Our maintenance and inspection customers check motors, belts and rollers with two instruments, one that touches the machine and one that does not.
We want one handheld digital tachometer that does both jobs.

1. Volume: 20,000 a year.
2. Without contact, it reads 20 to 80,000 rpm within 0.1% from a 12 mm square of reflective tape, 60 to 400 mm from its nose. The user must see where it points.
3. By contact, it reads the surface speed of belts and rollers up to 1,000 m/min within 1%, in both directions. It counts length in steps of 0.2 m or finer.
4. The contact end must enter a gap 40 mm wide and 40 mm deep. Users press it sideways with up to 10 N.
5. Changing between the two methods needs no tools. The part that touches the belt wears, so it must go on and come off by hand with at most 50 N, yet stay on against a 5 N pull.
6. Size: at most 180 x 70 x 45 mm, and at most 240 mm long when set up for contact.
7. Mass: at most 220 g with its battery.
8. One hand, left or right, in thin gloves. It measures only while the thumb holds a key; other keys recall readings and change units. Key stroke at least 0.8 mm.
9. Power: a 9 V 6LR61 battery (up to 48.5 x 26.5 x 17.5 mm, snaps 12.7 mm apart), giving 6 hours of measuring. It also takes our 6 V supply, with a 3.5 x 1.35 mm plug whose body is 8 mm across.
10. Any light it emits stays within class 2 of IEC 60825-1, and is marked.
11. Indoor workshops, 0 to 40 °C, with dust and oily hands. No washing.

We assemble and test instruments ourselves. Suppliers nearby do machining, sheet metal, die casting, plastic and rubber moulding, die cutting and circuit boards, and we buy catalogue parts freely.

---

**What the numbers ask for**

At 80,000 rpm a single mark gives 1,333 pulses a second, and the display needs five digits. At 20 rpm a pulse comes every 3 s, so the meter must time the period between pulses.

The contact end sets the mechanical loads. It turns fast, hangs far out of the case and is pressed with 10 N. It must also come off, so no wires should cross that joint.

**One eye for both methods**

A laser and a receiver look out of the nose. For contact work, an adapter screws into the same nose. Its shaft carries a small black rotor with two facing mirrors, which pass the beam to the receiver once a turn. One sensor then serves both methods.

| Choice | Taken | Alternative, and why it loses |
|---|---|---|
| Light | Red laser | An LED with a 10° beam is 70 mm wide at 400 mm (800 × tan 5°), so a 12 mm tape catches about 4% of it |
| Receiver | Beside the laser | Sharing an axis through a half mirror leaves 0.5 × 0.5 = 25% of the light |
| Contact pickup | Mirrors on the shaft | A magnetic pickup needs a second sensor and input |
| Wheel | 100 mm round, 31.8 across | 200 round is 63.7 across and misses the 40 mm gap; 50 round is 15.9 across, so the 23.7 adapter touches a wide belt first |
| Shaft support | Two ball bearings | A 5 x 5 acetal bush would see 45 N / 25 mm² × 2.6 m/s = 4.7 MPa·m/s, against about 0.1 allowed |
| Tyre | Moulded on | A rubber ring of 3 MPa modulus, stretched 5%, lifts at √(150,000 / 1,200) = 11 m/s, or 670 m/min |
| Body | Straight bar | A pistol grip breaks the 45 mm depth |

With a 100 mm wheel, surface speed in m/min is rpm × 0.1, and 1,000 m/min is 10,000 rpm.

**Where things sit in the bar**

The battery lies lengthwise in the grip, so its 46 g rests in the palm. The display fills the wider head, and the board runs from there down behind the keys. The measuring key is on the centreline, for either thumb.

The case splits front from back. The nose axis and the power socket's axis both lie in the parting plane, so their openings need no slides in the tools. The nose ring stands 0.3 mm out of the case, and the adapter stops on it, not on the shells.

**Optics 8.7 mm apart**

Because laser and lens are side by side, the spot's image moves as the distance changes. With a lens of 10 mm focal length, the shift is about 10 × 8.7 / distance from the lens: 1.2 mm with the target 60 mm from the nose and 0.2 mm at 400 mm. The phototransistor therefore stands 0.8 mm off the lens's axis, away from the laser. The lens is dyed red against room lamps.

**The overhung wheel**

The tyre's middle is 33.6 mm beyond the outer bearing's centre, and the bearings are 9.5 mm apart. At 10 N the outer one carries 10 × 43.1 / 9.5 = 45 N and the inner one 35 N, against a static rating of about 280 N. The 4.98 mm journal bends at 336 N·mm / 12.1 mm³ = 28 MPa. At the cross hole it is 255 N·mm / 9.2 mm³ = 28 MPa too. The load reverses every turn, and a sharp corner or the hole's edge can triple the stress, to 84 MPa. Stainless 303 yields above 200 MPa, and its fatigue limit is about as high.

The wheel seats on a cone of the shaft, and a cross pin in two slots drives it. Ramps on the stem's end turn the shaft until the pin finds the slots. An O-ring near the shaft's tip is squeezed by 30% in a throat of the wheel and relaxes to 13% behind it. That holds the wheel without a screw or tool.

**A thread that moulds straight**

The adapter has a moulded groove of 2.5 mm pitch and about 2.7 turns. The nose ring carries one ridge of 0.9 turn, so its tool opens without an unscrewing core. The ridge's root is 51.7 mm long and 1.7 mm wide; at 22 MPa in shear it holds about 1,900 N. Hand tightening to 0.5 N·m pulls about 70 N.

**Display and keys**

The glass sits in a frame pegged to the board. An elastomer strip, squeezed from 5.9 to 5.2 mm, connects the two. Foam carries the opposite edge.

The keys are one silicone mat. Each stands on a thin conical web that returns it, and presses a carbon pill onto the board after 1 mm. Eight posts of the front shell clamp the mat around the keys.

**Pieces and processes**

At 20,000 a year, moulds suit every shaped plastic piece.

| Pieces | Material | Process and what it asks |
|---|---|---|
| Front shell, rear shell, battery cover | ABS | Injection moulded; draft, cored bosses |
| Grip | TPE, 1 mm | Second shot on the front shell; ends at a step |
| Window, lens | Acrylic | Polished moulds; gates on hidden edges |
| Display frame, optics holder, bearing sleeve, rotor | ABS | Straight-pull moulds; holder and sleeve cored from both ends |
| Nose ring, adapter body | ABS | Moulded threads; two slides for the adapter's |
| Wheel | ABS | Two slides; disc cored out |
| Tyre | TPU | Moulded onto the wheel; parting off the tread |
| Keypad | Silicone | Compression moulded around the pills |
| Shaft | Stainless steel 303 | Turned from ground bar, knurled, cross drilled |
| Battery pads, display cushion, reflectors | Foam, PET film | Die cut; flat, with round corners |
| Board | FR4 | Etched and populated |

Bought: display glass, connector strip, backlight, laser module, phototransistor, 685 bearings, E-clip, spring pin, O-ring, screws, insert, socket, battery, its snap, carbon pills and warning label.

**Order of assembly**

1. Mould the grip onto the front shell; add label and window.
2. Build up the board with socket, leads, frame, backlight, strip, cushion, glass and keypad. Lower the front shell over it and drive four screws, which squeeze strip and mat.
3. Glue laser, lens and phototransistor into their holder, add the nose ring, and cement both into the front shell.
4. Fit insert and pads to the rear shell, feed the battery snap through its window, and close the case with four screws. Add battery and cover.
5. Press the bearings into the sleeve; add the shaft with its pin and O-ring, bonded in the outer bearing, then clip and rotor. Bond this into the adapter.
6. Screw the adapter in and push the wheel on.

**Check against the brief**

1. Volume: met; every process above suits 20,000 a year.
2. Reading by light: to be tested. Light is scarcest at the ends of the distance range, and depends on the phototransistor's chip. Aim: met, by the visible red spot.
3. Contact: length step met, at 0.1 m, and the shaft turns both ways. Speed and accuracy to be tested; 1% allows the tyre an error of 0.32 mm on its diameter.
4. Gap: met; the widest part entering it is the 31.8 mm tyre, and 51.8 mm stand beyond the nose ring for the 40 mm depth. 10 N: strength met by the sums above, the thread's lasting hold to be tested; the adapter's spigot, weakest at its groove, bends at 498 N·mm / 216 mm³ = 2.3 MPa.
5. No tools: met; the adapter unscrews by hand. Wheel forces to be tested; estimates are 30 N to fit or remove, and 45 N with a dry ring.
6. Size: met, at 160.3 x 59.2 x 39.7 mm, and 212.1 mm long with the wheel.
7. Mass: about 183 g by estimate; to be weighed.
8. Keys: stroke met, at 1 mm. Use in gloves to be tested. Measuring only while the key is held, recall and units depend on the firmware, which must be proven before release.
9. Battery fit: met; the foam pads, 10 mm thick, are squeezed to 7 by the largest battery. Life to be tested: laser 25 mA, backlight 10 and about 10 for the rest make 45 mA, and 400 mAh / 45 mA = 8.9 h. Plug: met; the opening is 10 x 9 mm. Running from 6 V isn't shown; the board's circuit must be worked out for it.
10. Light class: open. The module is bought as class 2, which allows 1 mW, but the finished instrument's output must be measured from 0 to 40 °C and with a single fault in its circuit. Marking: missed; the neck carries the warning triangle, but no label gives the class and its wording. Before release, a second label on the rear shell must give both, with the laser's output and wavelength and the standard's name and date. The model still lacks this second label.
11. Dust, oil and 0 to 40 °C: to be tested. The mat, window and tongue hinder dust, but the plug's opening has no cover, and nothing is sealed against water.

The case is deeper than the wheel's radius, so on a wide belt the meter must tilt by at least 4.5° with its back to the belt (5.1 mm over 65), which leaves under 5 mm behind the case opposite the measuring key (120 × tan 4.5° − 4.7), too little for the forefinger beside a running belt. The second label and the manual must demand at least 20° before release, which leaves 39 mm (120 × tan 20° − 4.7) but which only the user can keep; accuracy must be tested at that tilt, where the tyre runs on its edge.

Trade-offs I accept:

- The adapter's thread bears on only 0.9 of a turn, and friction alone keeps it tight. Creep of the ABS will ease its pull, so whether it stays tight under the 10 N is still open and needs a long test.
- The board bows under the connector strip, which lowers the strip's squeeze from 12% to an estimated 9 to 10.5%.
- The case screws sit in deep wells and need a long bit.
- The battery bay has some sharp inside corners.
- Some steep shut-offs in the tools of rear shell, grip and nose ring will wear sooner.

design.py (build123d, millimetres) builds the pieces and their assembly, and ends with product, the parts list, where each made piece names the folder of its shop programs. Its other words: bodies: what moves as one, the first standing still; joins: how the copies of a body hold; joints: a tree, each at 0 in the pose drawn; holds_by: the pair that keeps a setting, or hand, or load; stops: copies that meet at the end of a range; cables: drawn only; order: each copy with the way it comes from, and how far; show: about six seconds of the product at work; stands: false if it is held, hung or bolted down; comes_out: pulls right out; limbs: a latch, tab or flap that bends as part of its piece; yearly: how many are made in a year; spec: the ratings, loads, sizes and flows of such a product; turn: leaves its place by turning; lead: screwed in along its way. Part 1 of 2:

FILE: design.py
"""Handheld contact and laser tachometer, with its contact adapter and measuring wheel fitted."""
from functools import cache
from itertools import accumulate
from math import cos, degrees, hypot, pi, radians, sin, tan

from build123d import *


# Case. Its pieces have x across, y from the tail to the nose, and z from the parting plane toward the face.
FRONT, REAR = 1, -1
LENGTH, NOSE_R = 160, 1.5
WALL, SKIN, TONGUE, RIB, PLAY = 1.8, 1, 1.5, 1.2, 0.1
TONGUE_PLAY, BOND = 0.25, 0.2  # beside the tongue; on the diameter of a bonded seat
DRAFT, RIB_DRAFT = tan(radians(2)), 0.6  # slope of the sides, degrees on ribs and bosses
REACH = 24  # beyond either outer surface
INNER_TOP = -TONGUE - 2 * PLAY  # where the rear shell's ribs end
# y, half width, depth and fullness of the front, the same of the rear, bow of the section
ROWS = [(-0.2, 1.5, 1, 2.2, 1.4, 2.4, 0), (0.6, 5.5, 3.5, 2.2, 5.1, 2.4, 0), (2.5, 10, 6.2, 2.3, 9.3, 2.6, 0),  # tail
        (6, 14.6, 9, 2.4, 13.5, 2.8, 0), (12.5, 19.2, 11.6, 2.5, 17.7, 3.2, 0), (21, 22.1, 13.2, 2.6, 20, 3.5, 0),
        (34, 24.4, 14.2, 2.6, 20.5, 3.5, 0), (51, 25.3, 14.5, 2.6, 20.5, 3.5, 0), (63, 24.5, 14.5, 2.7, 20.5, 3.5, 0),  # grip
        (77, 23.1, 14.5, 2.8, 20.5, 3.5, -0.6), (88, 24, 14.8, 3.2, 20.6, 3.5, -1.8), (97, 26.4, 15.7, 4, 21, 3.7, -2.9),  # waist
        (103.5, 29.2, 17.3, 4.9, 21.4, 4, -3.3), (107, 29.6, 17.5, 5, 21.5, 4, -3), (124, 29.5, 17.5, 5, 21.5, 4, 0),  # head
        (139, 29.1, 17.5, 5, 21, 4, 2.7), (142.5, 28.4, 17.3, 4.6, 20.4, 3.8, 2.9), (145.5, 26, 16.2, 3.9, 19.2, 3.4, 2.5),  # shoulders
        (149.5, 21.6, 15.1, 3.1, 17.3, 3, 1.4), (155, 17.2, 14.3, 2.5, 15.2, 2.5, 0.4), (163, 12.9, 13.2, 2.2, 12.8, 2.2, 0)]  # neck

# The hard face that stands through the grip: its right half, from the brow to the chin
BROW, BROW_CORNER, BROW_R, CHEEK = (0, 140.2), (23.4, 137.2), 2.8, (23.4, 104.5)
TEMPLE = [CHEEK, (22.8, 101.8), (21.4, 98.6)]
LOBE = [TEMPLE[-1], (20.2, 93), (15.5, 88.4)]
CHIN = [LOBE[-1], (13.9, 82), (12.5, 73), (12.2, 66), (12.8, 58), (14.3, 44), (13.5, 35), (11.5, 26.5), (7.6, 20), (4, 17.6), (0, 16.8)]
HAIRLINE = 0.03  # drawn between the grip and the face's edge, which are fused
LABEL, FOIL = [(-6.2, 146.6), (6.2, 146.6), (0, 156.6)], 0.1
VIEW, VIEW_Y, VIEW_R = (37.5, 23.8), 119, 0.8
BEZEL, BEZEL_BOW, BEZEL_Z = (43, 27.4), 1.1, (15.6, 17.6)

# Keys: x, y, half axes and lean of each
KEYS = {"memory": (-13.5, 95.1, 6, 4, -40), "measure": (0, 86.6, 8.6, 5.2, 90), "mode": (13.5, 95.1, 6, 4, 40)}
KEY_GAP, KEY_R, KEY_TOP, KEY_SLOPE = 0.25, 0.8, 16.7, 7  # each key stands proud of the face by more than its travel
KEY_TRAVEL, PILL_D, PILL_T = 1, 4, 0.5
WEB_RISE, WEB_SPREAD, WEB_WIDTH = 1.3, 1.4, 0.65
MAT, MAT_BRIDGE, MAT_Y, VENT = 1, (23, 20), 92.3, (0.8, 0.4)
MAT_POSTS = [(0, 75.2), (0, 98.2), *((way * x, y) for x, y in ((8, 86.6), (9, 100.4), (20.2, 100.6)) for way in (-1, 1))]
POST_D, MAT_SQUEEZE = 2, 0.15  # the posts clamp the mat round each key
KEY_ARM = 20
KEY_SWING = round(degrees(KEY_TRAVEL / KEY_ARM), 1)

# Display stack
SEAT_Z, FLANGE, AIR_GAP = 14, 1, 0.3  # only the window's rim touches the glass
GLASS, GLASS_Y, GLASS_T, LEDGE = (42, 30.5), 119.75, 2.8, 2.5
GLASS_Z = SEAT_Z - FLANGE - GLASS_T
CUSHION, CUSHION_R, CUSHION_Y, CUSHION_Z = (40, 2, 1), 0.5, 105.7, GLASS_Z - 0.7  # squeezed by 30%, it carries the edge opposite the strip
STRIP, STRIP_FREE = (40, 2), 5.9  # squeezed by 12% between the glass's ledge and the board
STRIP_Y = GLASS_Y + (GLASS[1] - LEDGE) / 2
LIGHT, LIGHT_T, LIGHT_PINS = (38, 24), 2, [(16.5, 121), (16.5, 123.5)]
LIGHT_Z = GLASS_Z - AIR_GAP - LIGHT_T
FRAME_H, FRAME_WALL, FRAME_PEGS, PEG_D = 5.8, 1.5, [(-20.5, 107), (20.5, 107)], 2

# Board and socket, which takes a 3.5 x 1.35 barrel plug
BOARD_Z, BOARD_T = 6.4, 1.6
BOARD_BACK = BOARD_Z - BOARD_T
BOARD_EDGE = [(16, 73.5), (18.5, 88), (22, 97), (25, 105), (25, 136.4), (17.2, 136.4), (17.2, 143.2), (10.8, 143.2), (10.8, 136.4)]
BOARD_HOLE, SOCKET_HOLE, LIGHT_HOLE, WIRE_HOLE = 2.4, 1.3, 0.8, 0.8
SOCKET, SOCKET_X, SOCKET_Y, SOCKET_OPENING = (11, 8, 8.4), -25.7, 116.4, (10, 9)
SOCKET_PINS = [(SOCKET_X + 10, SOCKET_Y), (SOCKET_X + 4.5, SOCKET_Y), (SOCKET_X + 7.2, SOCKET_Y - 3.2)]
WIRE_PADS = {"laser": [(-13, 123), (-16.6, 123)], "sensor": [(16.5, 115.6), (16.5, 112)], "battery": [(-15.7, 86), (-13.2, 86)]}
LACE_D, LACES = 1.4, [(x, y - 3.4) for x, y in WIRE_PADS["battery"]]  # the battery leads loop through these, which take the pull
SLACK_Y = 116  # their slack turns here, behind the board, and lets the snap come out of the bay

# Screws: size, places, and floors of the lower and the upper pair's pilot holes
CASE_SCREW, CASE_PILOTS = (2.5, 10), (7.7, 12.5)
CASE_SCREWS = [(way * x, y) for x, y in ((9, 13.5), (21, 140)) for way in (-1, 1)]
BOARD_SCREW, BOARD_PILOTS = (2.2, 6.5), (11.9, 14.4)
BOARD_SCREWS = [(way * x, y) for x, y in ((11, 79), (14, 140)) for way in (-1, 1)]
BOSS, PILOT = 2.1, 0.73  # times the screw's diameter
WELL_D, WELL_Z, SCREW_HOLE = 5.4, -3, 2.9

# Bay for an IEC 6LR61 (PP3) battery, and its cover
BATTERY, STUD_H, SNAP_PITCH, SNAP_T = (26.5, 48.5, 17.5), 2.5, 12.7, 3
BAY, BAY_Y, BAY_FLOOR, BAY_WALL = (27.2, 58.4), 59.8, 0.3, 1.4
COVER, COVER_Y, COVER_Z, COVER_R, COVER_GAP = (30, 72.5), 54.75, -17.6, (9, 2), 0.2
BATTERY_Y, BATTERY_Z = BAY_Y + BAY[1] / 2 - SNAP_T - BATTERY[1], COVER_Z + BATTERY[2] / 2
SNAP_Y = BATTERY_Y + BATTERY[1]
COVER_END = COVER_Y + COVER[1] / 2
COVER_SCREW_Y, COVER_SCREW_Z, COVER_BOSS_D = 24.3, -17.8, 8
INSERT_HOLE, INSERT_L, INSERT_Z = 3.5, 4, -16.3  # the M2.5 heat-set insert is drawn at its hole's size, without the larger knurl that melts in
TAB = (10, 2, 1.4)
# Soft pads, one under the battery and one at its foot; the largest battery squeezes them by 30%, the smallest by 10%
PAD, PAD_R, PAD_Y, PAD_Z, FOOT_PAD_Y = (24, 16, 10), 2, 61, 6.9, BAY_Y - BAY[1] / 2 - PLAY

# Nose and optics, with heights along the axis
THREAD, THREAD_ROOT, PITCH, FLANK, THREAD_PLAY = 18, 16.4, 2.5, tan(radians(30)), 0.3  # moulded on both pieces
THREAD_END, THREAD_TURNS, THREAD_GROOVE = -3, 3, 0.9  # the adapter's groove: its end under the shoulder, its width at the root
RIDGE_START, RIDGE_TURNS, WAIST_Z = -1.15, 0.9, 5.8  # the ring's ridge stays under one turn, for want of an unscrewing core
RING_Z, RING_D, RING_KEY = 150, 21, (23.2, 4.4)
NOSE_FLANGE, FLANGE_T, HOLDER_Z, LIP_H = (27, 22), 2, 138, 0.8
LASER, LASER_X, LASER_Z, APERTURE = (8, 11), -5, 148.8, 3.5
LENS_D, LENS_X, LENS_SEAT, SENSOR_D = 7, 3.7, 9.7, 3
SENSOR_X = LENS_X + 0.8  # off the lens's axis, away from the laser, so that it sees the spot on near targets too
GATE_FLAT = 0.45  # on the lens's rim, so that the gate's vestige clears the bore
HOLDER_TUBES = [(LASER_X, LASER[0] + 2 * RIB), (LENS_X, LENS_D + 1.6)]
LEAD, LEAD_X = 2, 1.27

# Contact adapter
ADAPTER_Z, ADAPTER_H, ADAPTER_D, ADAPTER_R = 160.3, 22.4, (23.7, 21.8), 0.7
FLUTES, FLUTE_R, FLUTE_CIRCLE, FLUTE_Z = 6, 2.5, 13.65, 3.6
SPIGOT, SPIGOT_R = 9, 0.4
SLEEVE_Z, SLEEVE_D, CAP_D, CAP_T = 161.5, 14.4, 18, 1.6
SLEEVE_H = ADAPTER_Z + ADAPTER_H - SLEEVE_Z
BEARING_BORE, BEARING_D, BEARING_W, BEARING_Z = 5, 11, 5, (SLEEVE_Z, 171)  # shielded 685 bearings
BEARING_SEAT, JOURNAL = BEARING_D - 0.06, BEARING_BORE - 0.02  # the outer rings are pressed in, the shaft slides through
SHAFT_D, SHAFT_Z, SHAFT_TIP = 6, 156, 200
SHOULDER_Z = BEARING_Z[1] + BEARING_W
NECK_D, NECK_Z, CONE = 5, 194.8, tan(radians(30))  # the wheel seats on the cone under the shaft's neck
TAPER_Z, TAPER_D = 184, 5.8  # up to the cone, the shaft follows the draft of the wheel's bore with 0.1 of play
END_CHAMFER, TIP_CHAMFER, CENTRE_HOLE = 0.3, 0.6, 1.2
CLIP_GROOVE, CLIP_W, CLIP_T, END_PLAY = 3.2, 0.65, 0.6, 0.2  # DIN 6799
CLIP_Z = SLEEVE_Z - END_PLAY - CLIP_T
PIN_D, PIN_L, PIN_Z = 2, 10, 181.6  # ISO 8752 spring pin in a drilled hole
O_RING, O_RING_W, O_RING_Z = (3, 1.5), 2.4, 197.8  # 80 Shore A; it snaps through the wheel's throat and keeps the wheel on the cone
O_RING_TOP = O_RING_Z + O_RING[1] / 2
STUB, TIGHT = (4.5, 3.3), 0.04  # the rotor's seat, whose knurl stands 0.1 proud

# Rotor: once a turn, two facing mirrors at 45 degrees carry the beam across from the laser to the lens
ROTOR_D, ROTOR_T, ROTOR_HUB = 12.6, 1.2, (7.6, 3)
BAR_W, BAR_H, BAR_END = 4.2, 2.6, 4.6  # the bar ends short, to balance its notch
NOTCH_X, MIRROR_SPAN = -1.4, 6.2
REFLECTOR, REFLECTOR_R = (3.2, 3.6), 0.8

# Measuring wheel
STEM_Z, STEM_D, SLOT_TOP = 176.6, 9.6, 186.9
RAMP = 3.6  # rise in a quarter turn of the ramps that lead the drive pin into the slots
DISC_Z, DISC_D, DISC_FLAT, DISC_T, DISC_LAND = 202.1, 28.2, 20, 10, 0.6
TYRE_D, TYRE_W, TYRE_R = 100 / pi, 5, 0.7
TYRE_Z = DISC_Z + (DISC_T - TYRE_W) / 2
GROOVE_D, WHEEL_WALL, WHEEL_BORE, WHEEL_MOUTH = 26, 2, TAPER_D + PLAY, 6.22
THROAT_D, THROAT_TOP, CHAMBER_D = NECK_D + PLAY, 196.7, 5.6  # the O-ring is squeezed by 30% in the throat, by 13% behind it

UP = (Align.CENTER, Align.CENTER, Align.MIN)
DOWN = (Align.CENTER, Align.CENTER, Align.MAX)
CUT = Mode.SUBTRACT


def even_rows(count=58):
    """ROWS at even steps along the outline, on curves that never overshoot them."""
    steps = [hypot(b[0] - a[0], b[1] - a[1]) for a, b in zip(ROWS, ROWS[1:])]
    starts = [0, *accumulate(steps)]
    rates = [[(v - u) / h for u, v in zip(a, b)] for a, b, h in zip(ROWS, ROWS[1:], steps)]
    slopes = [rates[0], *([2 * p * q / (p + q) if p * q > 0 else 0 for p, q in zip(a, b)] for a, b in zip(rates, rates[1:])), rates[-1]]
    for s in (starts[-1] * i / (count - 1) for i in range(count)):
        k = max(i for i in range(len(steps)) if starts[i] <= s)
        t, h = (s - starts[k]) / steps[k], steps[k]
        yield [(1 - t) ** 2 * ((1 + 2 * t) * a + t * h * p) + t * t * ((3 - 2 * t) * b + (t - 1) * h * q)
               for a, b, p, q in zip(ROWS[k], ROWS[k + 1], slopes[k], slopes[k + 1])]


def arch(row, side, count=24):
    """Points over one half of a section: a superellipse, bowed along the case, leaning in for draft, and run on past the parting."""
    y, half, bow = row[0], row[1], row[6]
    depth, full = row[2:4] if side == FRONT else row[4:6]
    for turn in (pi * i / count for i in range(-2, count + 3)):
        reach = (abs(cos(turn)) ** full + max(sin(turn), 0) ** full) ** (-1 / full)
        u, z = reach * cos(turn), reach * sin(turn) * depth
        yield Vector(u * (half - DRAFT * z), y + bow * (1 - u * u) + DRAFT * z * (1 - y / LENGTH) ** 4, side * z)


@cache
def case(side, inset=0):
    """One solid half of the case, so far inside its outer surface."""
    grid = [list(arch(row, side)) for row in even_rows()]
    sections = []
    for before, row, after in zip([grid[0], *grid], grid, [*grid[1:], grid[-1]]):
        normals = [(b - a).cross(q - p).normalized() * side for a, b, p, q in zip(before[1:], after[1:], row, row[2:])]
        points = [p - n * inset for p, n in zip(row[1:], normals)]
        sections.append(Wire([Edge.make_spline(points, parameters=list(range(len(points))))]))
    ends = [(inset, 0), (LENGTH - inset, 0), (LENGTH - inset - 30 * DRAFT, 30 * side), (inset + 30 * DRAFT, 30 * side)]
    block = Solid.extrude(Face(Wire.make_polygon([(-40, y, z) for y, z in ends])), (80, 0, 0))
    half = min(block.split(Shell.make_loft(sections).face(), keep=Keep.ALL), key=lambda part: part.volume)
    return half if inset else half.fillet(NOSE_R, half.faces().sort_by(Axis.Y)[-1].edges().sort_by(SortBy.LENGTH)[-1:])


def face_outline():
    """Where the hard shell stands through the grip: the face, and a seat for the label."""
    with BuildSketch() as face:
        with BuildLine():
            TangentArc(BROW, BROW_CORNER, tangent=(1, 0))
            Line(BROW_CORNER, CHEEK)
            ThreePointArc(TEMPLE)
            ThreePointArc(LOBE)
            Spline(CHIN, tangents=[(-0.3, -1), (-1, 0)])
            mirror(about=Plane.YZ)
        make_face()
        fillet([v for v in face.vertices() if abs(v.Y - BROW_CORNER[1]) < PLAY], BROW_R)
        Polygon(LABEL, align=None)
    return face.sketch


def key_outline(key, grow=0):
    x, y, long, short, lean = key
    with BuildSketch() as outline:
        with Locations((x, y)):
            Ellipse(long + grow, short + grow, rotation=lean)
    return outline.sketch


def posts(spots, d, start, end):
    """Round bosses or cores, d across at their start, that widen by their draft toward their end."""
    with BuildPart() as pins:
        with Locations([Plane((x, y, start), z_dir=(0, 0, end - start)) for x, y in spots]):
            Cone(d / 2, d / 2 + abs(end - start) * tan(radians(RIB_DRAFT)), abs(end - start), align=UP)
    return pins.part


def ring_outline(grow=0):
    with BuildSketch() as outline:
        Circle(RING_D / 2 + grow)
        Rectangle(RING_KEY[0] + 2 * grow, RING_KEY[1] + 2 * grow)
    return outline.sketch


def holder_outline(grow=0):
    with BuildSketch() as outline:
        for x, d in HOLDER_TUBES:
            with Locations((x, 0)):
                Circle(d / 2 + grow)
        Rectangle(LENS_X - LASER_X, LENS_D + 2 * grow)
    return outline.sketch


@cache
def openings():
    """What both shells leave open along their parting: the seats of nose ring and optics holder, and the way to the socket."""
    with BuildPart() as cuts:
        with BuildSketch(Plane.XZ.offset(-RING_Z - 1)):
            add(ring_outline(PLAY))
        extrude(amount=RING_Z - LENGTH - 1)
        with BuildSketch(Plane.XZ.offset(-RING_Z + 1)):
            add(holder_outline(2 * PLAY))
        extrude(amount=4)
        with BuildSketch(Plane.YZ.offset(SOCKET_X + 1)):
            with Locations((SOCKET_Y, 0)):
                SlotOverall(*SOCKET_OPENING)
        extrude(amount=-6)
    return cuts.part


def nose_ribs(start, side):
    """Two cross ribs; the flanges of nose ring and optics holder lie between them, and are cemented to the front shell's."""
    with BuildPart() as ribs:
        with BuildSketch(Plane.XY.offset(start)):
            with Locations([(0, RING_Z + way * (FLANGE_T + 1.5 * PLAY + RIB / 2)) for way in (-1, 1)]):
                Rectangle(60, RIB)
        extrude(amount=REACH * side, taper=-RIB_DRAFT)
    return ribs.part


def boss_webs(start, side):
    """Webs that tie the upper screw bosses to the wall."""
    with BuildPart() as webs:
        with BuildSketch(Plane.XY.offset(start)):
            for x, y in CASE_SCREWS[2:]:
                with Locations(Pos(x, y) * Rot(0, 0, 30 if x > 0 else 150)):
                    Rectangle(10, RIB, align=(Align.MIN, Align.CENTER))
        extrude(amount=REACH * side, taper=-RIB_DRAFT)
    return webs.part


def front_half(blank):
    """Hollows a solid front half, and gives it tongue, bosses, display opening and key holes."""
    hollow = case(FRONT, SKIN + WALL + TONGUE_PLAY)
    with BuildPart() as room:
        add(hollow)
        add([nose_ribs(0, FRONT), boss_webs(0, FRONT), posts(CASE_SCREWS, BOSS * CASE_SCREW[0], 0, REACH),
             posts(BOARD_SCREWS, BOSS * BOARD_SCREW[0], BOARD_Z, REACH), posts(MAT_POSTS, POST_D, BOARD_Z + MAT - MAT_SQUEEZE, REACH)], mode=CUT)
        with Locations((0, GLASS_Y, SEAT_Z)):  # flat seat for the window
            Box(GLASS[0] + 2 * FRAME_WALL, GLASS[1] + 2 * FRAME_WALL, 3, align=UP, mode=CUT)
            Box(GLASS[0] + 4 * PLAY, GLASS[1] + 4 * PLAY, 2, align=DOWN)
    with BuildPart() as cuts:
        with BuildSketch(Plane((0, VIEW_Y, BEZEL_Z[0]))):
            Rectangle(*VIEW)
        with BuildSketch(Plane((0, VIEW_Y, BEZEL_Z[1]))):
            with BuildLine():
                x, y = BEZEL[0] / 2, BEZEL[1] / 2
                for way in (1, -1):
                    Line((way * x, -way * y), (way * x, way * y))
                    SagittaArc((way * x, way * y), (-way * x, way * y), -BEZEL_BOW)
            make_face()
        loft(ruled=True)
        with BuildSketch(Plane((0, VIEW_Y, BEZEL_Z[0]))):
            RectangleRounded(*VIEW, VIEW_R)
        extrude(amount=-3)
        with BuildSketch(Plane.XY.offset(BOARD_Z + 3)):
            add([key_outline(key, KEY_GAP) for key in KEYS.values()])
        extrude(amount=10)
        for spots, (d, _), floors, mouth in ((CASE_SCREWS, CASE_SCREW, CASE_PILOTS, 0), (BOARD_SCREWS, BOARD_SCREW, BOARD_PILOTS, BOARD_Z)):
            add([posts(pair, PILOT * d, floor, mouth) for pair, floor in zip((spots[:2], spots[2:]), floors)])
    with BuildPart() as half:
        add(blank)
        add(room.part, mode=CUT)
        with BuildSketch():  # tongue
            add(case(FRONT, WALL + TONGUE_PLAY).faces().sort_by(Axis.Z)[0])
            add(hollow.faces().sort_by(Axis.Z)[0], mode=CUT)
        extrude(amount=TONGUE, dir=(0, 0, -1))
        add([openings(), cuts.part], mode=CUT)
    return half.part


@cache
def make_front_shell():
    with BuildPart() as blank:
        extrude(face_outline(), amount=REACH, dir=(0, 0, 1))
        add(case(FRONT), mode=Mode.INTERSECT)
        add(case(FRONT, SKIN))
    return front_half(blank.part)


def make_grip():
    with BuildPart() as grip:
        add(case(FRONT))
        add(case(FRONT, SKIN), mode=CUT)
        with BuildSketch():
            add(face_outline())
            offset(amount=HAIRLINE, kind=Kind.INTERSECTION)
        extrude(amount=REACH, dir=(0, 0, 1), mode=CUT)
        add(openings(), mode=CUT)
    return grip.part


def make_label():
    with BuildPart() as label:
        with BuildSketch():
            Polygon(LABEL, align=None)
        extrude(amount=REACH)
        add(case(FRONT, -FOIL), mode=Mode.INTERSECT)
        add(case(FRONT), mode=CUT)
    return label.part


def cover_outline(grow=0):
    with BuildSketch() as outline:
        with Locations((0, COVER_Y)):
            Rectangle(COVER[0] + 2 * grow, COVER[1] + 2 * grow)
        fillet(outline.vertices().group_by(Axis.Y)[0], COVER_R[0] + grow)
        fillet(outline.vertices().group_by(Axis.Y)[-1], COVER_R[1] + grow)
    return outline.sketch


def bay(wall=0):
    """The battery's room and the well for its pad, with so much wall round them."""
    with BuildPart() as room:
        with BuildSketch(Plane((0, BAY_Y, BAY_FLOOR + wall))):
            RectangleRounded(BAY[0] + 2 * wall, BAY[1] + 2 * wall, 1 + wall)
        extrude(amount=COVER_Z - BAY_FLOOR - wall, taper=-RIB_DRAFT)
        with BuildSketch(Plane((0, PAD_Y, PAD_Z + wall))):
            RectangleRounded(PAD[0] + 1 + 2 * wall, PAD[1] + 1 + 2 * wall, PAD_R + wall)
        extrude(amount=BAY_FLOOR - PAD_Z, taper=-RIB_DRAFT)
    return room.part

def tab_window():
    """The window under the cover's catch, through which the battery leads also pass."""
    with BuildPart() as window:
        with BuildSketch(Plane((0, COVER_END, COVER_Z - COVER_GAP))):
            Rectangle(TAB[0] + 2 * COVER_GAP, 2 * (TAB[1] + 1))
        extrude(amount=BAY_FLOOR + 2 * BAY_WALL - COVER_Z, taper=-RIB_DRAFT)
    return window.part


def make_rear_shell():
    bottom, screw = -REACH, [(0, COVER_SCREW_Y)]
    with BuildPart() as ledge:
        add([posts(screw, COVER_BOSS_D + 3, INSERT_Z + BAY_WALL, bottom), posts(screw, 2 * INSERT_HOLE, INSERT_Z + INSERT_L + 1.5, bottom)])
        with BuildSketch(Plane.XY.offset(COVER_Z + BAY_WALL)):
            add(cover_outline(2))
        extrude(amount=-5)
    with BuildPart() as room:
        add(case(REAR, WALL))
        add([nose_ribs(INNER_TOP, REAR), boss_webs(INNER_TOP, REAR), posts(CASE_SCREWS, WELL_D + 2 * RIB, 0, bottom), ledge.part], mode=CUT)
    with BuildPart() as cuts:
        add([bay(), tab_window(), posts(screw, COVER_BOSS_D + 2 * COVER_GAP, INSERT_Z, bottom), posts(CASE_SCREWS, WELL_D, WELL_Z, bottom)])
        with BuildSketch(Plane.XY.offset(COVER_Z)):
            add(cover_outline(COVER_GAP))
        extrude(amount=-5)
        with Locations((0, COVER_SCREW_Y, INSERT_Z)):
            Cylinder(INSERT_HOLE / 2, INSERT_L + 2, align=UP)
        with Locations(CASE_SCREWS):
            Cylinder(SCREW_HOLE / 2, -WELL_Z, align=DOWN)
    with BuildPart() as shell:
        add(case(REAR))
        add(room.part, mode=CUT)
        add(bay(BAY_WALL))
        add([openings(), cuts.part], mode=CUT)
    return shell.part


def make_battery_cover():
    with BuildPart() as cover:
        with BuildSketch(Plane.XY.offset(COVER_Z)):
            add(cover_outline())
        extrude(amount=-5)
        add(case(REAR), mode=Mode.INTERSECT)
        with Locations((0, COVER_END, COVER_Z)):
            Box(TAB[0], 2 * TAB[1], TAB[2], align=UP)
        with Locations((0, COVER_SCREW_Y, COVER_Z)):
            Cylinder(COVER_BOSS_D / 2, INSERT_Z - COVER_Z, align=UP)
        with Locations((0, COVER_SCREW_Y, COVER_SCREW_Z)):
            Cylinder(WELL_D / 2, 4, align=DOWN, mode=CUT)
            Hole(SCREW_HOLE / 2)
    return cover.part


def make_battery_pad():
    with BuildPart() as pad:
        with BuildSketch():
            RectangleRounded(*PAD[:2], PAD_R)
        extrude(amount=PAD[2])
    return pad.part


def make_display_cushion():
    with BuildPart() as cushion:
        with BuildSketch():
            RectangleRounded(*CUSHION[:2], CUSHION_R)
        extrude(amount=CUSHION[2])
    return cushion.part


def make_window():
    with BuildPart() as window:
        with Locations((0, GLASS_Y - VIEW_Y)):
            Box(*GLASS, FLANGE, align=DOWN)
        with BuildSketch():
            RectangleRounded(VIEW[0] - 2 * PLAY, VIEW[1] - 2 * PLAY, VIEW_R)
        extrude(amount=BEZEL_Z[0] - SEAT_Z - PLAY)
        with Locations((0, 0, -FLANGE)):
            Box(VIEW[0] + 1, VIEW[1] + 1, AIR_GAP, align=UP, mode=CUT)
    return window.part


def make_keypad():
    """Three keys, each on a conical web that returns it, over a vented chamber with the stub that carries its pill."""
    root, stub = MAT + WEB_RISE, KEY_TRAVEL + PILL_T
    with BuildPart() as keys:
        with BuildSketch(Plane.XY.offset(root)):
            add([key_outline(key) for key in KEYS.values()])
        extrude(amount=REACH)
        split(bisect_by=Plane((0, KEYS["measure"][1], KEY_TOP - BOARD_Z)).rotated((KEY_SLOPE, 0, 0)), keep=Keep.BOTTOM)
        fillet([face.edge() for face in keys.faces().sort_by(Axis.Z)[-len(KEYS):]], KEY_R)
    with BuildPart() as keypad:
        with BuildSketch():
            add([key_outline(key, WEB_SPREAD + MAT) for key in KEYS.values()])
            with Locations((0, MAT_Y)):
                RectangleRounded(*MAT_BRIDGE, 2)
            with Locations(MAT_POSTS):
                Circle(POST_D / 2 + 0.5)
        extrude(amount=MAT)
        for key in KEYS.values():
            for inset, mode in ((0, Mode.ADD), (WEB_WIDTH, CUT)):
                loft([Pos(0, 0, MAT) * key_outline(key, WEB_SPREAD - inset), Pos(0, 0, root) * key_outline(key, -inset)], mode=mode)
            extrude(key_outline(key, WEB_SPREAD - WEB_WIDTH), amount=MAT, mode=CUT)
        with Locations((0, MAT_Y)):
            Box(2 * REACH, *VENT, align=UP, mode=CUT)
        add(keys.part)
        with Locations([(x, y, stub) for x, y, *_ in KEYS.values()]):
            Cylinder(PILL_D / 2 + 0.5, root - stub, align=UP)
    return keypad.part


def frame_relief():
    """Room under the display frame for the socket's pins."""
    with BuildPart() as relief:
        with Locations((-GLASS[0] / 2, SOCKET_Y - 1.5)):
            Box(8, 8, LIGHT_Z - BOARD_Z, align=UP)
    return relief.part


def make_display_frame():
    with BuildPart() as frame:
        with BuildSketch(Plane((0, GLASS_Y, 0))):
            RectangleRounded(GLASS[0] + 2 * FRAME_WALL, GLASS[1] + 2 * FRAME_WALL, 1)
        extrude(amount=FRAME_H, taper=1)
        for (width, height), y, z in ((GLASS, GLASS_Y, CUSHION_Z), (LIGHT, VIEW_Y, LIGHT_Z), (STRIP, STRIP_Y, BOARD_Z)):
            with BuildSketch(Plane((0, y, z - BOARD_Z))):
                Rectangle(width + 3 * PLAY, height + 3 * PLAY)
            extrude(amount=FRAME_H, taper=-RIB_DRAFT, mode=CUT)
        with Locations((0, VIEW_Y)):
            Box(LIGHT[0] - 2, LIGHT[1] - 2, FRAME_H, align=UP, mode=CUT)
        add(frame_relief(), mode=CUT)
        with Locations(FRAME_PEGS):
            Cylinder((PEG_D - 3 * PLAY) / 2, BOARD_T, align=DOWN)
    return frame.part


def make_board():
    """Its parts face the rear, so its x runs the other way."""
    with BuildPart() as board:
        with BuildSketch() as outline:
            Polygon([*BOARD_EDGE, *((-x, y) for x, y in reversed(BOARD_EDGE))], align=None)
            fillet(outline.vertices(), 1)
            for spots, d in ((BOARD_SCREWS, BOARD_HOLE), (FRAME_PEGS, PEG_D), (SOCKET_PINS, SOCKET_HOLE), (LIGHT_PINS, LIGHT_HOLE),
                             (LACES, LACE_D), *((pads, WIRE_HOLE) for pads in WIRE_PADS.values())):
                with Locations([(-x, y) for x, y in spots]):
                    Circle(d / 2, mode=CUT)
        extrude(amount=BOARD_T)
    return board.part


def helical(corners, lead, turns):
    """A section with these corners (radius, height), swept up a right-hand helix from the +x side."""
    with BuildPart() as swept:
        with BuildLine():
            Helix(lead, lead * turns, corners[0][0])
        with BuildSketch(Plane.XZ):
            Polygon(corners, align=None)
        sweep(is_frenet=True)
    return swept.part


def on_thread(turn):
    """The place so many turns up the thread from the end of the adapter's groove."""
    return Pos(0, 0, THREAD_END + turn * PITCH) * Rot(0, 0, 90 + 360 * turn)


def thread(turns, play=0):
    """The adapter's groove or, with play, the ring's ridge, which bears on the groove's lower flank."""
    root, inner, outer, width = THREAD_ROOT / 2, play / 2, (THREAD - THREAD_ROOT) / 2 + THREAD_PLAY, THREAD_GROOVE - play
    return helical([(root + inner, -inner * FLANK), (root + outer, -outer * FLANK),
                    (root + outer, width + outer * FLANK), (root + inner, width + inner * FLANK)], PITCH, turns)


def make_nose_ring():
    """Its plain mouth lines the adapter up before the thread starts."""
    height, bore = ADAPTER_Z - RING_Z, THREAD + THREAD_PLAY
    mouth = bore + PLAY
    with BuildPart() as ring:
        extrude(ring_outline(), amount=height, taper=RIB_DRAFT)
        with BuildSketch():
            SlotOverall(*NOSE_FLANGE)
        extrude(amount=FLANGE_T)
        add(turned((0, 0), (mouth + PLAY / 2, 0), (bore, WAIST_Z), (mouth, height - SPIGOT_R), (mouth + SPIGOT_R, height), (0, height)), mode=CUT)
        add(Pos(0, 0, height) * on_thread(RIDGE_START) * thread(RIDGE_TURNS, THREAD_PLAY))
    return ring.part


def make_optics_holder():
    height, lip = RING_Z - HOLDER_Z, THREAD + THREAD_PLAY
    with BuildPart() as holder:
        extrude(holder_outline(), amount=height - FLANGE_T, taper=-RIB_DRAFT)
        with BuildSketch(Plane.XY.offset(height)):
            SlotOverall(*NOSE_FLANGE)
        extrude(amount=-FLANGE_T)
        add([posts([(LASER_X, 0)], LASER[0] + BOND, LASER_Z - HOLDER_Z, 0), posts([(LENS_X, 0)], LENS_D - 1.4, 1.5, height)], mode=CUT)
        with Locations((LENS_X, 0, LENS_SEAT)):
            Cylinder((LENS_D + BOND) / 2, height, align=UP, mode=CUT)
        with Locations((SENSOR_X, 0, LENS_SEAT)):
            Hole((SENSOR_D + BOND) / 2)
        with Locations((LASER_X, 0, height)):
            Hole(APERTURE / 2)
        add(Pos(0, 0, height) * make_tube(lip - 2 * RIB, lip, LIP_H))  # centres it in the nose ring
    return holder.part


def make_lens():
    """Plano-convex, 10 mm focal length; dyed red, so that it passes the laser's light and stops most of the lamps'."""
    rim, clear, crown = 1.2, LENS_D / 2 - 0.5, 1
    with BuildPart() as lens:
        with BuildSketch(Plane.XZ):
            with BuildLine():
                Polyline((0, rim + crown), (0, 0), (LENS_D / 2, 0), (LENS_D / 2, rim), (clear, rim))
                TangentArc((0, rim + crown), (clear, rim), tangent=(1, 0))
            make_face()
        revolve()
        split(bisect_by=Plane.YZ.offset(LENS_D / 2 - GATE_FLAT), keep=Keep.BOTTOM)
    return lens.part


def turned(*profile):
    """A solid of revolution from corners: diameter, height and, if it is rounded, radius."""
    with BuildPart() as part:
        with BuildSketch(Plane.XZ) as section:
            Polygon([(d / 2, z) for d, z, *_ in profile], align=None)
            for d, z, radius in (corner for corner in profile if len(corner) == 3):
                fillet(section.vertices().sort_by_distance((d / 2, z))[0], radius)
        revolve()
    return part.part


def make_adapter_body():
    bore, seat, floor, groove = ROTOR_D + 1, SLEEVE_Z - ADAPTER_Z, 2.4, thread(1)
    spigot = [(THREAD_ROOT - 2 * PLAY, -SPIGOT), (THREAD, 1 - SPIGOT), (THREAD, 0, SPIGOT_R)]
    with BuildPart() as flute:
        Sphere(FLUTE_R)
        Cylinder(FLUTE_R, ADAPTER_H, align=UP)
    with BuildPart() as body:
        add(turned((bore + 2 * PLAY, -SPIGOT), *spigot, (ADAPTER_D[0], 0), (ADAPTER_D[1], ADAPTER_H, ADAPTER_R), (CAP_D + BOND, ADAPTER_H),
                   (CAP_D - 0.3, floor, 0.6), (SLEEVE_D + BOND, floor), (SLEEVE_D + BOND, seat), (bore, seat)))
        with PolarLocations(FLUTE_CIRCLE, FLUTES):
            add(Pos(0, 0, FLUTE_Z) * Rot(0, -RIB_DRAFT, 0) * flute.part, mode=CUT)
        for turn in range(-THREAD_TURNS, 0):
            add(on_thread(turn) * groove, mode=CUT)
    return body.part


def make_bearing_sleeve():
    """Two short press seats without draft, each behind a lead-in, with the shoulders of the outer rings between them."""
    seat, mouth, grip, lead, waist = BEARING_SEAT, BEARING_D + 2 * PLAY, 2.8, 0.5, BEARING_D - 1.6
    upper, neck = BEARING_Z[1] - SLEEVE_Z, SLEEVE_H - CAP_T
    return turned((mouth + PLAY, 0), (SLEEVE_D, 0), (SLEEVE_D + 0.5, neck, 0.5), (CAP_D, neck), (CAP_D, SLEEVE_H), (mouth + 3 * PLAY, SLEEVE_H),
                  (mouth, upper + grip + lead), (seat, upper + grip), (seat, upper), (waist + 2 * PLAY, upper),
                  (waist, BEARING_W), (seat, BEARING_W), (seat, BEARING_W - grip), (mouth, BEARING_W - grip - lead))


def cone_z(d):
    """Where the wheel's conical seat is d across."""
    return NECK_Z - (d - NECK_D) / 2 / CONE


def make_shaft():
    (stub, step), shoulder, tip = STUB, SHOULDER_Z - SHAFT_Z, SHAFT_TIP - SHAFT_Z
    with BuildPart() as shaft:
        add(turned((0, CENTRE_HOLE), (2 * CENTRE_HOLE * tan(radians(30)), 0), (stub - 2 * END_CHAMFER, 0), (stub, END_CHAMFER),
                   (stub, step), (JOURNAL, step + (JOURNAL - stub) / 2), (JOURNAL, shoulder), (SHAFT_D, shoulder), (SHAFT_D, TAPER_Z - SHAFT_Z),
                   *((d, cone_z(d) - SHAFT_Z) for d in (TAPER_D, NECK_D)), (NECK_D, tip - TIP_CHAMFER), (NECK_D - 2 * TIP_CHAMFER, tip), (0, tip)))
        for floor, width, top in ((CLIP_GROOVE, CLIP_W, CLIP_Z + CLIP_T), (O_RING[0], O_RING_W, O_RING_TOP)):
            add(Pos(0, 0, top - width - SHAFT_Z) * make_tube(floor, SHAFT_D + 1, width), mode=CUT)
        with Locations(Plane.XZ * Pos(0, PIN_Z - SHAFT_Z)):
            Hole(PIN_D / 2)
    return shaft.part


def make_rotor():
    (hub, high), bore = ROTOR_HUB, STUB[0] - TIGHT
    with BuildPart() as rotor:
        with Locations((BAR_END, 0, -ROTOR_T)):
            Box(ROTOR_D, BAR_W, BAR_H, align=(Align.MAX, Align.CENTER, Align.MAX))
        Cylinder(ROTOR_D / 2, ROTOR_T + BAR_H, align=DOWN, mode=Mode.INTERSECT)
        with BuildSketch(Plane.XZ):
            with Locations((NOTCH_X, -ROTOR_T - BAR_H / 2)):
                Trapezoid(MIRROR_SPAN + BAR_H, BAR_H, 45)
        extrude(amount=BAR_W, both=True, mode=CUT)
        add(turned((0, -ROTOR_T), (ROTOR_D, -ROTOR_T), (ROTOR_D, 0), (hub + 2 * PLAY, 0, 0.5), (hub, high), (bore, high), (bore, 0), (0, 0)))
    return rotor.part


def make_reflector():
    with BuildPart() as reflector:
        with BuildSketch():
            RectangleRounded(*REFLECTOR, REFLECTOR_R)
        extrude(amount=FOIL)
    return reflector.part


def make_wheel():
    low, top, catch = DISC_Z - STEM_Z, DISC_Z + DISC_T - STEM_Z, THROAT_TOP - STEM_Z
    under, over, slot = TYRE_Z - STEM_Z, TYRE_Z + TYRE_W - STEM_Z, SLOT_TOP - STEM_Z
    stem, rim, flat, groove = STEM_D / 2, DISC_D / 2, DISC_FLAT / 2, GROOVE_D / 2
    mouth, bore, throat, chamber = WHEEL_MOUTH / 2, WHEEL_BORE / 2, THROAT_D / 2, CHAMBER_D / 2
    root, pocket = (stem, low), (flat - 2 * PLAY, low + WHEEL_WALL)
    ramp = helical([(throat, -RAMP - 1), (stem, -RAMP - 1), (stem, 0), (throat, 0)], 4 * RAMP, 0.25)
    with BuildPart() as wheel:
        with BuildSketch(Plane.XZ) as section:
            with BuildLine():
                Polyline((throat, catch), *((r, cone_z(2 * r) - STEM_Z) for r in (throat, bore)), (mouth, 1.5), (mouth + 0.3, 0),
                         (stem - 0.25, 0), root, (flat, low))
                TangentArc((flat, low), (rim, under - DISC_LAND), tangent=(1, 0))
                Polyline((rim, under - DISC_LAND), (rim, under), (groove, under), (groove, over), (rim, over), (rim, over + DISC_LAND))
                TangentArc((flat, top), (rim, over + DISC_LAND), tangent=(1, 0))
                # the disc and the chamber behind the throat are cored out from the far side
                Polyline((flat, top), pocket, (chamber + PLAY, pocket[1]), (chamber, catch + chamber - throat), (throat, catch))
            make_face()
            fillet([section.vertices().sort_by_distance(corner)[0] for corner in (root, pocket)], 0.6)
        revolve()
        with BuildSketch(Plane.XZ):
            SlotOverall(2 * slot, PIN_D + 2 * PLAY, rotation=90)
        extrude(amount=STEM_D, both=True, mode=CUT)
        with PolarLocations(0, 2):
            add([ramp, ramp.mirror(Plane.XZ)], mode=CUT)
    return wheel.part


def make_tyre(d=TYRE_D):
    """Moulded onto the wheel: a ring that was only stretched on would lift off below the top speed."""
    with BuildPart() as tyre:
        Cylinder(d / 2, TYRE_W, align=UP)
        fillet(tyre.edges().filter_by(GeomType.CIRCLE), TYRE_R)
        Hole(GROOVE_D / 2)
    return tyre.part


# Bought parts


def make_tube(bore, outside, length):
    return turned((bore, 0), (outside, 0), (outside, length), (bore, length))


def make_screw(d, length, head, high, point):
    return turned((0, -length), (d - point, -length), (d, point - length), (d, 0), (head, 0), (head, high / 2), (0.65 * head, high), (0, high))


def make_pill():
    return make_tube(0, PILL_D, PILL_T)


def make_o_ring():
    return Torus(sum(O_RING) / 2, O_RING[1] / 2)


def make_clip():
    with BuildPart() as clip:
        add(make_tube(CLIP_GROOVE, 7, CLIP_T))
        Box(4, 2.7, CLIP_T, align=(Align.MIN, Align.CENTER, Align.MIN), mode=CUT)
    return clip.part


def make_display():
    with BuildPart() as display:
        Box(*GLASS, GLASS_T, align=UP)
        with Locations((0, STRIP_Y - GLASS_Y)):  # contact ledge
            Box(GLASS[0], LEDGE, GLASS_T / 2, align=UP, mode=CUT)
    return display.part


def make_connector_strip():
    with BuildPart() as strip:
        Box(*STRIP, STRIP_FREE, align=UP)
    return strip.part


def make_backlight():
    with BuildPart() as light:
        Box(*LIGHT, LIGHT_T, align=UP)
        with Locations([(x, y - VIEW_Y) for x, y in LIGHT_PINS]):
            Cylinder(0.3, LIGHT_Z - BOARD_BACK + 1, align=DOWN)
    return light.part


def make_socket():
    with BuildPart() as socket:
        with Locations((0, 0, BOARD_BACK)):
            Box(*SOCKET, align=(Align.MIN, Align.CENTER, Align.MAX))
        with BuildSketch(Plane.YZ):
            Circle(3.9 / 2)
            Circle(1.3 / 2, mode=CUT)
        extrude(amount=8.5, mode=CUT)
        with Locations([(x - SOCKET_X, y - SOCKET_Y, BOARD_BACK) for x, y in SOCKET_PINS]):
            Cylinder(0.55, BOARD_T + 1, align=UP)
    return socket.part


def make_laser():
    with BuildPart() as laser:
        Cylinder(LASER[0] / 2, LASER[1], align=DOWN)
        Cylinder(1.5, 1, align=DOWN, mode=CUT)
        with Locations([(x, 0, -LASER[1]) for x in (-LEAD_X, LEAD_X)]):
            Cylinder(0.3, LEAD, align=DOWN)
    return laser.part


def make_phototransistor():
    with BuildPart() as sensor:
        Cylinder(SENSOR_D / 2, 4.2, align=UP)
        fillet(sensor.edges().sort_by(Axis.Z)[-1], 1.4)
        Cylinder(1.9, 1, align=DOWN)
        with Locations([(x, 0, -1) for x in (-LEAD_X, LEAD_X)]):
            Cylinder(0.25, LEAD, align=DOWN)
    return sensor.part

def make_battery():
    with BuildPart() as battery:
        with BuildSketch():
            RectangleRounded(BATTERY[0], BATTERY[2], 2)
        extrude(amount=BATTERY[1] - STUD_H)
        with GridLocations(SNAP_PITCH, 1, 2, 1):
            Cylinder(2.9, BATTERY[1], align=UP)
    return battery.part


def make_snap():
    with BuildPart() as snap:
        with BuildSketch():
            SlotOverall(25, 12.5)
        extrude(amount=SNAP_T)
        with GridLocations(SNAP_PITCH, 1, 2, 1):
            add(Pos(0, 0, -2) * make_tube(5.76, 8, 2))
    return snap.part


UPRIGHT = Rot(90, 0, 0)


def in_case(x=0, y=0, z=0):
    return UPRIGHT * Pos(x, y, z)


def spot(x, y, z):
    return [x, -z, y]


if __name__ == "__main__":
    FLIP = Rot(0, 180, 0)
    pill, case_screw, board_screw = make_pill(), make_screw(*CASE_SCREW, 4.8, 2, 2), make_screw(*BOARD_SCREW, 4.2, 1.8, 1.8)
    inner_ring, outer_ring = make_tube(BEARING_BORE, 6.9, BEARING_W), make_tube(7.3, BEARING_D, BEARING_W)
    reflector, pad = make_reflector(), make_battery_pad()
    assembly = Compound(children=[
        UPRIGHT * make_front_shell(),  # Front shell-1
        UPRIGHT * make_grip(),  # Grip-1
        UPRIGHT * make_label(),  # Warning label-1
        UPRIGHT * make_rear_shell(),  # Rear shell-1
        UPRIGHT * make_battery_cover(),  # Battery cover-1
        in_case(0, PAD_Y, PAD_Z - PAD[2]) * pad,  # Battery pad-1
        Pos(0, -BATTERY_Z, FOOT_PAD_Y) * pad,  # Battery pad-2
        in_case(0, VIEW_Y, SEAT_Z) * make_window(),  # Window-1
        in_case(0, GLASS_Y, GLASS_Z) * make_display(),  # Display-1
        in_case(0, STRIP_Y, BOARD_Z) * make_connector_strip(),  # Connector strip-1
        in_case(0, CUSHION_Y, CUSHION_Z) * make_display_cushion(),  # Display cushion-1
        in_case(0, VIEW_Y, LIGHT_Z) * make_backlight(),  # Backlight-1
        in_case(z=BOARD_Z) * make_display_frame(),  # Display frame-1
        in_case(z=BOARD_Z) * make_keypad(),  # Keypad-1
        *[in_case(x, y, BOARD_Z + KEY_TRAVEL) * pill for x, y, *_ in KEYS.values()],  # Contact pill
        in_case(z=BOARD_Z) * FLIP * make_board(),  # Board-1
        in_case(SOCKET_X, SOCKET_Y) * make_socket(),  # DC socket-1
        *[in_case(x, y, BOARD_BACK) * FLIP * board_screw for x, y in BOARD_SCREWS],  # Board screw
        *[in_case(x, y, WELL_Z) * FLIP * case_screw for x, y in CASE_SCREWS],  # Case screw
        in_case(0, COVER_SCREW_Y, INSERT_Z) * FLIP * make_tube(2.5, INSERT_HOLE, -INSERT_L),  # Insert-1
        in_case(0, COVER_SCREW_Y, COVER_SCREW_Z) * FLIP * make_screw(2.5, 6, 5, 2.1, 0.4),  # Cover screw-1
        Pos(0, -BATTERY_Z, BATTERY_Y) * make_battery(),  # Battery-1
        Pos(0, -BATTERY_Z, SNAP_Y) * make_snap(),  # Battery snap-1
        Pos(0, 0, RING_Z) * make_nose_ring(),  # Nose ring-1
        Pos(0, 0, HOLDER_Z) * make_optics_holder(),  # Optics holder-1
        Pos(LASER_X, 0, LASER_Z) * make_laser(),  # Laser module-1
        Pos(LENS_X, 0, HOLDER_Z + LENS_SEAT) * make_lens(),  # Lens-1
        Pos(SENSOR_X, 0, HOLDER_Z) * make_phototransistor(),
        Pos(0, 0, ADAPTER_Z) * make_adapter_body(),  # Adapter body-1
        Pos(0, 0, SLEEVE_Z) * make_bearing_sleeve(),  # Bearing sleeve-1
        *[Pos(0, 0, z) * outer_ring for z in BEARING_Z],  # Bearing outer ring
        *[Pos(0, 0, z) * inner_ring for z in BEARING_Z],  # Bearing inner ring
        Pos(0, 0, SHAFT_Z) * make_shaft(),  # Shaft-1
        Pos(0, PIN_L / 2, PIN_Z) * UPRIGHT * make_tube(PIN_D - 0.8, PIN_D, PIN_L),  # Drive pin-1
        Pos(0, 0, O_RING_Z) * make_o_ring(),  # O-ring-1
        Pos(0, 0, CLIP_Z) * make_clip(),  # Clip-1
        Pos(0, 0, SHAFT_Z) * make_rotor(),  # Rotor-1
        *[Pos(NOTCH_X + way * MIRROR_SPAN / 2, 0, SHAFT_Z - ROTOR_T - BAR_H / 2) * Rot(0, -135 * way, 0) * reflector for way in (-1, 1)],  # Reflector
        Pos(0, 0, STEM_Z) * make_wheel(),  # Wheel-1
        Pos(0, 0, TYRE_Z) * make_tyre(),  # Tyre-1
    ])

RED, YELLOW = "#d93c3a plastic", "#e8b04a plastic"
BACK, FACE, NOSE, TAIL = [0, 1, 0], [0, -1, 0], [0, 0, 1], [0, 0, -1]


def made(name, material, finish):
    return {name: {"folder": name.lower().replace(" ", "_"), "material": material, "finish": finish}}


def copies(name, count):
    return [f"{name}-{k + 1}" for k in range(count)]


def put(names, way, travel):
    return {"put": names if isinstance(names, list) else [names], "from": way, "travel": travel}


def group(name, first, *steps):
    return {"group": name, "steps": [{"put": [first]}, *steps]}


def lead(finish, start, way, pad, lace):
    on_board = [(pad, BOARD_BACK, FACE)] if lace is None else [
        ((start[0], SLACK_Y), BATTERY_Z, NOSE), ((pad[0], SLACK_Y), BATTERY_Z, TAIL),
        ((pad[0], COVER_END + 1), BOARD_BACK - 2.2, TAIL), (lace, BOARD_BACK, FACE), (lace, BOARD_Z, FACE), (pad, BOARD_Z, BACK)]
    return {"d": 1, "finish": finish, "through": [["case", start, way], *(["case", spot(*at, z), heading] for at, z, heading in on_board)]}


def key_limb(number, name):
    x, y, long, short, lean = KEYS[name]
    wide, high = (hypot(long * f(radians(lean)), short * g(radians(lean))) + PLAY for f, g in ((cos, sin), (sin, cos)))
    return {"name": name, "of": "Keypad-1", "box": [[x - wide, y - high, -PLAY], [x + wide, y + high, 14]],
            "at": spot(x, y + KEY_ARM, BOARD_Z + MAT), "axis": [1, 0, 0], "range": [0, KEY_SWING], "with": [f"Contact pill-{number}"]}


WIRE_ENDS = {"laser": ([LASER_X, 0, LASER_Z - LASER[1] - LEAD], TAIL), "sensor": ([SENSOR_X, 0, HOLDER_Z - 1 - LEAD], TAIL),
             "battery": ([0, -BATTERY_Z, SNAP_Y + SNAP_T], NOSE)}
product = {
    "name": "Contact and laser tachometer",
    "yearly": 20000,
    "pieces": {
        **made("Front shell", "ABS", "#cfcdc6 plastic"), **made("Grip", "TPE", RED), **made("Rear shell", "ABS", RED),
        **made("Battery cover", "ABS", RED), **made("Battery pad", "foam", "black foam"), **made("Window", "acrylic", "clear"),
        **made("Display frame", "ABS", "white plastic"), **made("Keypad", "silicone", "#62656a plastic"), **made("Board", "FR4", "green plastic"),
        **made("Optics holder", "ABS", "black plastic"), **made("Lens", "acrylic", "clear red"), **made("Bearing sleeve", "ABS", YELLOW),
        **made("Shaft", "stainless steel 303", "stainless steel"), **made("Rotor", "ABS", "black plastic"), **made("Reflector", "PET", "#dfe1e4 plastic"),
        **made("Wheel", "ABS", YELLOW), **made("Tyre", "TPU", "black rubber"),
        **made("Nose ring", "ABS", "black plastic"), **made("Adapter body", "ABS", YELLOW), **made("Display cushion", "foam", "black foam"),
        "Warning label": {"bought": "self-adhesive laser warning triangle 12 mm", "material": "PET", "finish": "#e3d62e plastic", "grams": 0.02},
        "Display": {"bought": "5-digit LCD glass 42 x 30.5, 4 commons, 3 V", "material": "glass", "finish": "#74857a plastic", "grams": 8},
        "Connector strip": {"bought": "elastomer LCD connector 40 x 2 x 5.9", "material": "silicone", "finish": "#d9a8a0 plastic", "grams": 0.6},
        "Backlight": {"bought": "LED backlight panel 38 x 24, white, 3 V 10 mA", "material": "acrylic", "finish": "white plastic", "grams": 2.5},
        "Contact pill": {"bought": "conductive carbon pill 4 x 0.5", "material": "silicone", "finish": "black rubber", "grams": 0.01},
        "DC socket": {"bought": "DC socket 3.5 x 1.35 with break contact, 6 V 1 A", "finish": "black plastic", "grams": 1},
        "Battery": {"bought": "9 V battery 6LR61 (PP3)", "finish": "black paint", "grams": 46},
        "Battery snap": {"bought": "PP3 battery snap with leads", "finish": "black plastic", "grams": 2},
        "Laser module": {"bought": "laser diode module 8 x 11, 650 nm, class 2, 3.3 V 25 mA", "material": "brass", "finish": "brass", "grams": 3},
        "Phototransistor": {"bought": "phototransistor 3 mm, visible light", "finish": "clear", "grams": 0.1},
        "Board screw": {"bought": "TAPPING 2.2x6.5"}, "Case screw": {"bought": "TAPPING 2.5x10"},
        "Cover screw": {"bought": "ISO7045 M2.5x6"}, "Insert": {"bought": "INSERT M2.5x4"},
        "Bearing outer ring": {"bought": "BEARING 685"}, "Bearing inner ring": {"bought": "BEARING 685"},
        "Drive pin": {"bought": "spring pin ISO 8752 2 x 10", "material": "stainless spring steel 301", "finish": "stainless steel", "grams": 0.15},
        "O-ring": {"bought": "ORING 3x1.5"}, "Clip": {"bought": "DIN6799 3.2"}},
    "bodies": {
        "case": ["Front shell-1"],
        "adapter": ["Adapter body-1", "Bearing sleeve-1", *copies("Bearing outer ring", 2)],
        "spindle": ["Shaft-1", "Drive pin-1", "O-ring-1", "Clip-1", "Rotor-1", *copies("Reflector", 2), *copies("Bearing inner ring", 2)],
        "wheel": ["Wheel-1", "Tyre-1"]},
    "joins": [
        ["Grip-1", "Front shell-1", "overmould"], ["Warning label-1", "Front shell-1", "glue"], ["Window-1", "Front shell-1", "glue"],
        *[["Keypad-1", pill, "overmould"] for pill in copies("Contact pill", 3)],
        ["Backlight-1", "Board-1", "solder"], ["DC socket-1", "Board-1", "solder"],
        ["Insert-1", "Rear shell-1", "press"],
        ["Battery snap-1", "Battery-1", "press"],  # two sprung press studs, which come off by hand
        *[[pad, "Rear shell-1", "glue"] for pad in copies("Battery pad", 2)], ["Display cushion-1", "Display frame-1", "glue"],
        ["Optics holder-1", "Nose ring-1", "glue"], ["Nose ring-1", "Front shell-1", "glue"], ["Optics holder-1", "Front shell-1", "glue"],
        *[[part, "Optics holder-1", "glue"] for part in ("Laser module-1", "Lens-1", "Phototransistor-1")],
        ["Bearing sleeve-1", "Adapter body-1", "glue"],
        *[[ring, "Bearing sleeve-1", "press"] for ring in copies("Bearing outer ring", 2)],
        ["Bearing inner ring-2", "Shaft-1", "glue"],  # retaining compound; the lower inner ring floats
        ["Drive pin-1", "Shaft-1", "press"],  # drawn as its hole closes it, without its slit
        ["Clip-1", "Shaft-1", "snap"], ["O-ring-1", "Shaft-1", "snap"], ["Rotor-1", "Shaft-1", "press"],
        *[[foil, "Rotor-1", "glue"] for foil in copies("Reflector", 2)], ["Tyre-1", "Wheel-1", "overmould"]],
    "joints": [
        {"name": "unscrew", "type": "screw", "on": "case", "moves": "adapter", "at": [0, 0, ADAPTER_Z], "axis": NOSE, "pitch": PITCH,
         "range": [0, 360 * SPIGOT / PITCH], "comes_out": True},
        {"name": "spin", "type": "hinge", "on": "adapter", "moves": "spindle", "at": [0, 0, SHOULDER_Z], "axis": NOSE},
        {"name": "pull", "type": "slide", "on": "spindle", "moves": "wheel", "at": [0, 0, SHAFT_TIP], "axis": NOSE,
         "range": [0, SHAFT_TIP - STEM_Z + 1], "comes_out": True, "holds_by": ["O-ring-1", "Wheel-1"]}],
    "stops": [{"joint": "unscrew", "at": 0, "between": ["Adapter body-1", "Nose ring-1"]},
              {"joint": "pull", "at": 0, "between": ["Wheel-1", "Shaft-1"]},
              *[{"joint": name, "at": KEY_SWING, "between": [pill, "Board-1"]} for name, pill in zip(KEYS, copies("Contact pill", 3))]],
    "limbs": [key_limb(k + 1, name) for k, name in enumerate(KEYS)],
    "cables": [lead(finish, [x + side * LEAD_X, y, z], way, pad, lace if name == "battery" else None)
               for name, ((x, y, z), way) in WIRE_ENDS.items()
               for finish, side, pad, lace in zip(("red plastic", "black plastic"), (1, -1), WIRE_PADS[name], LACES)],
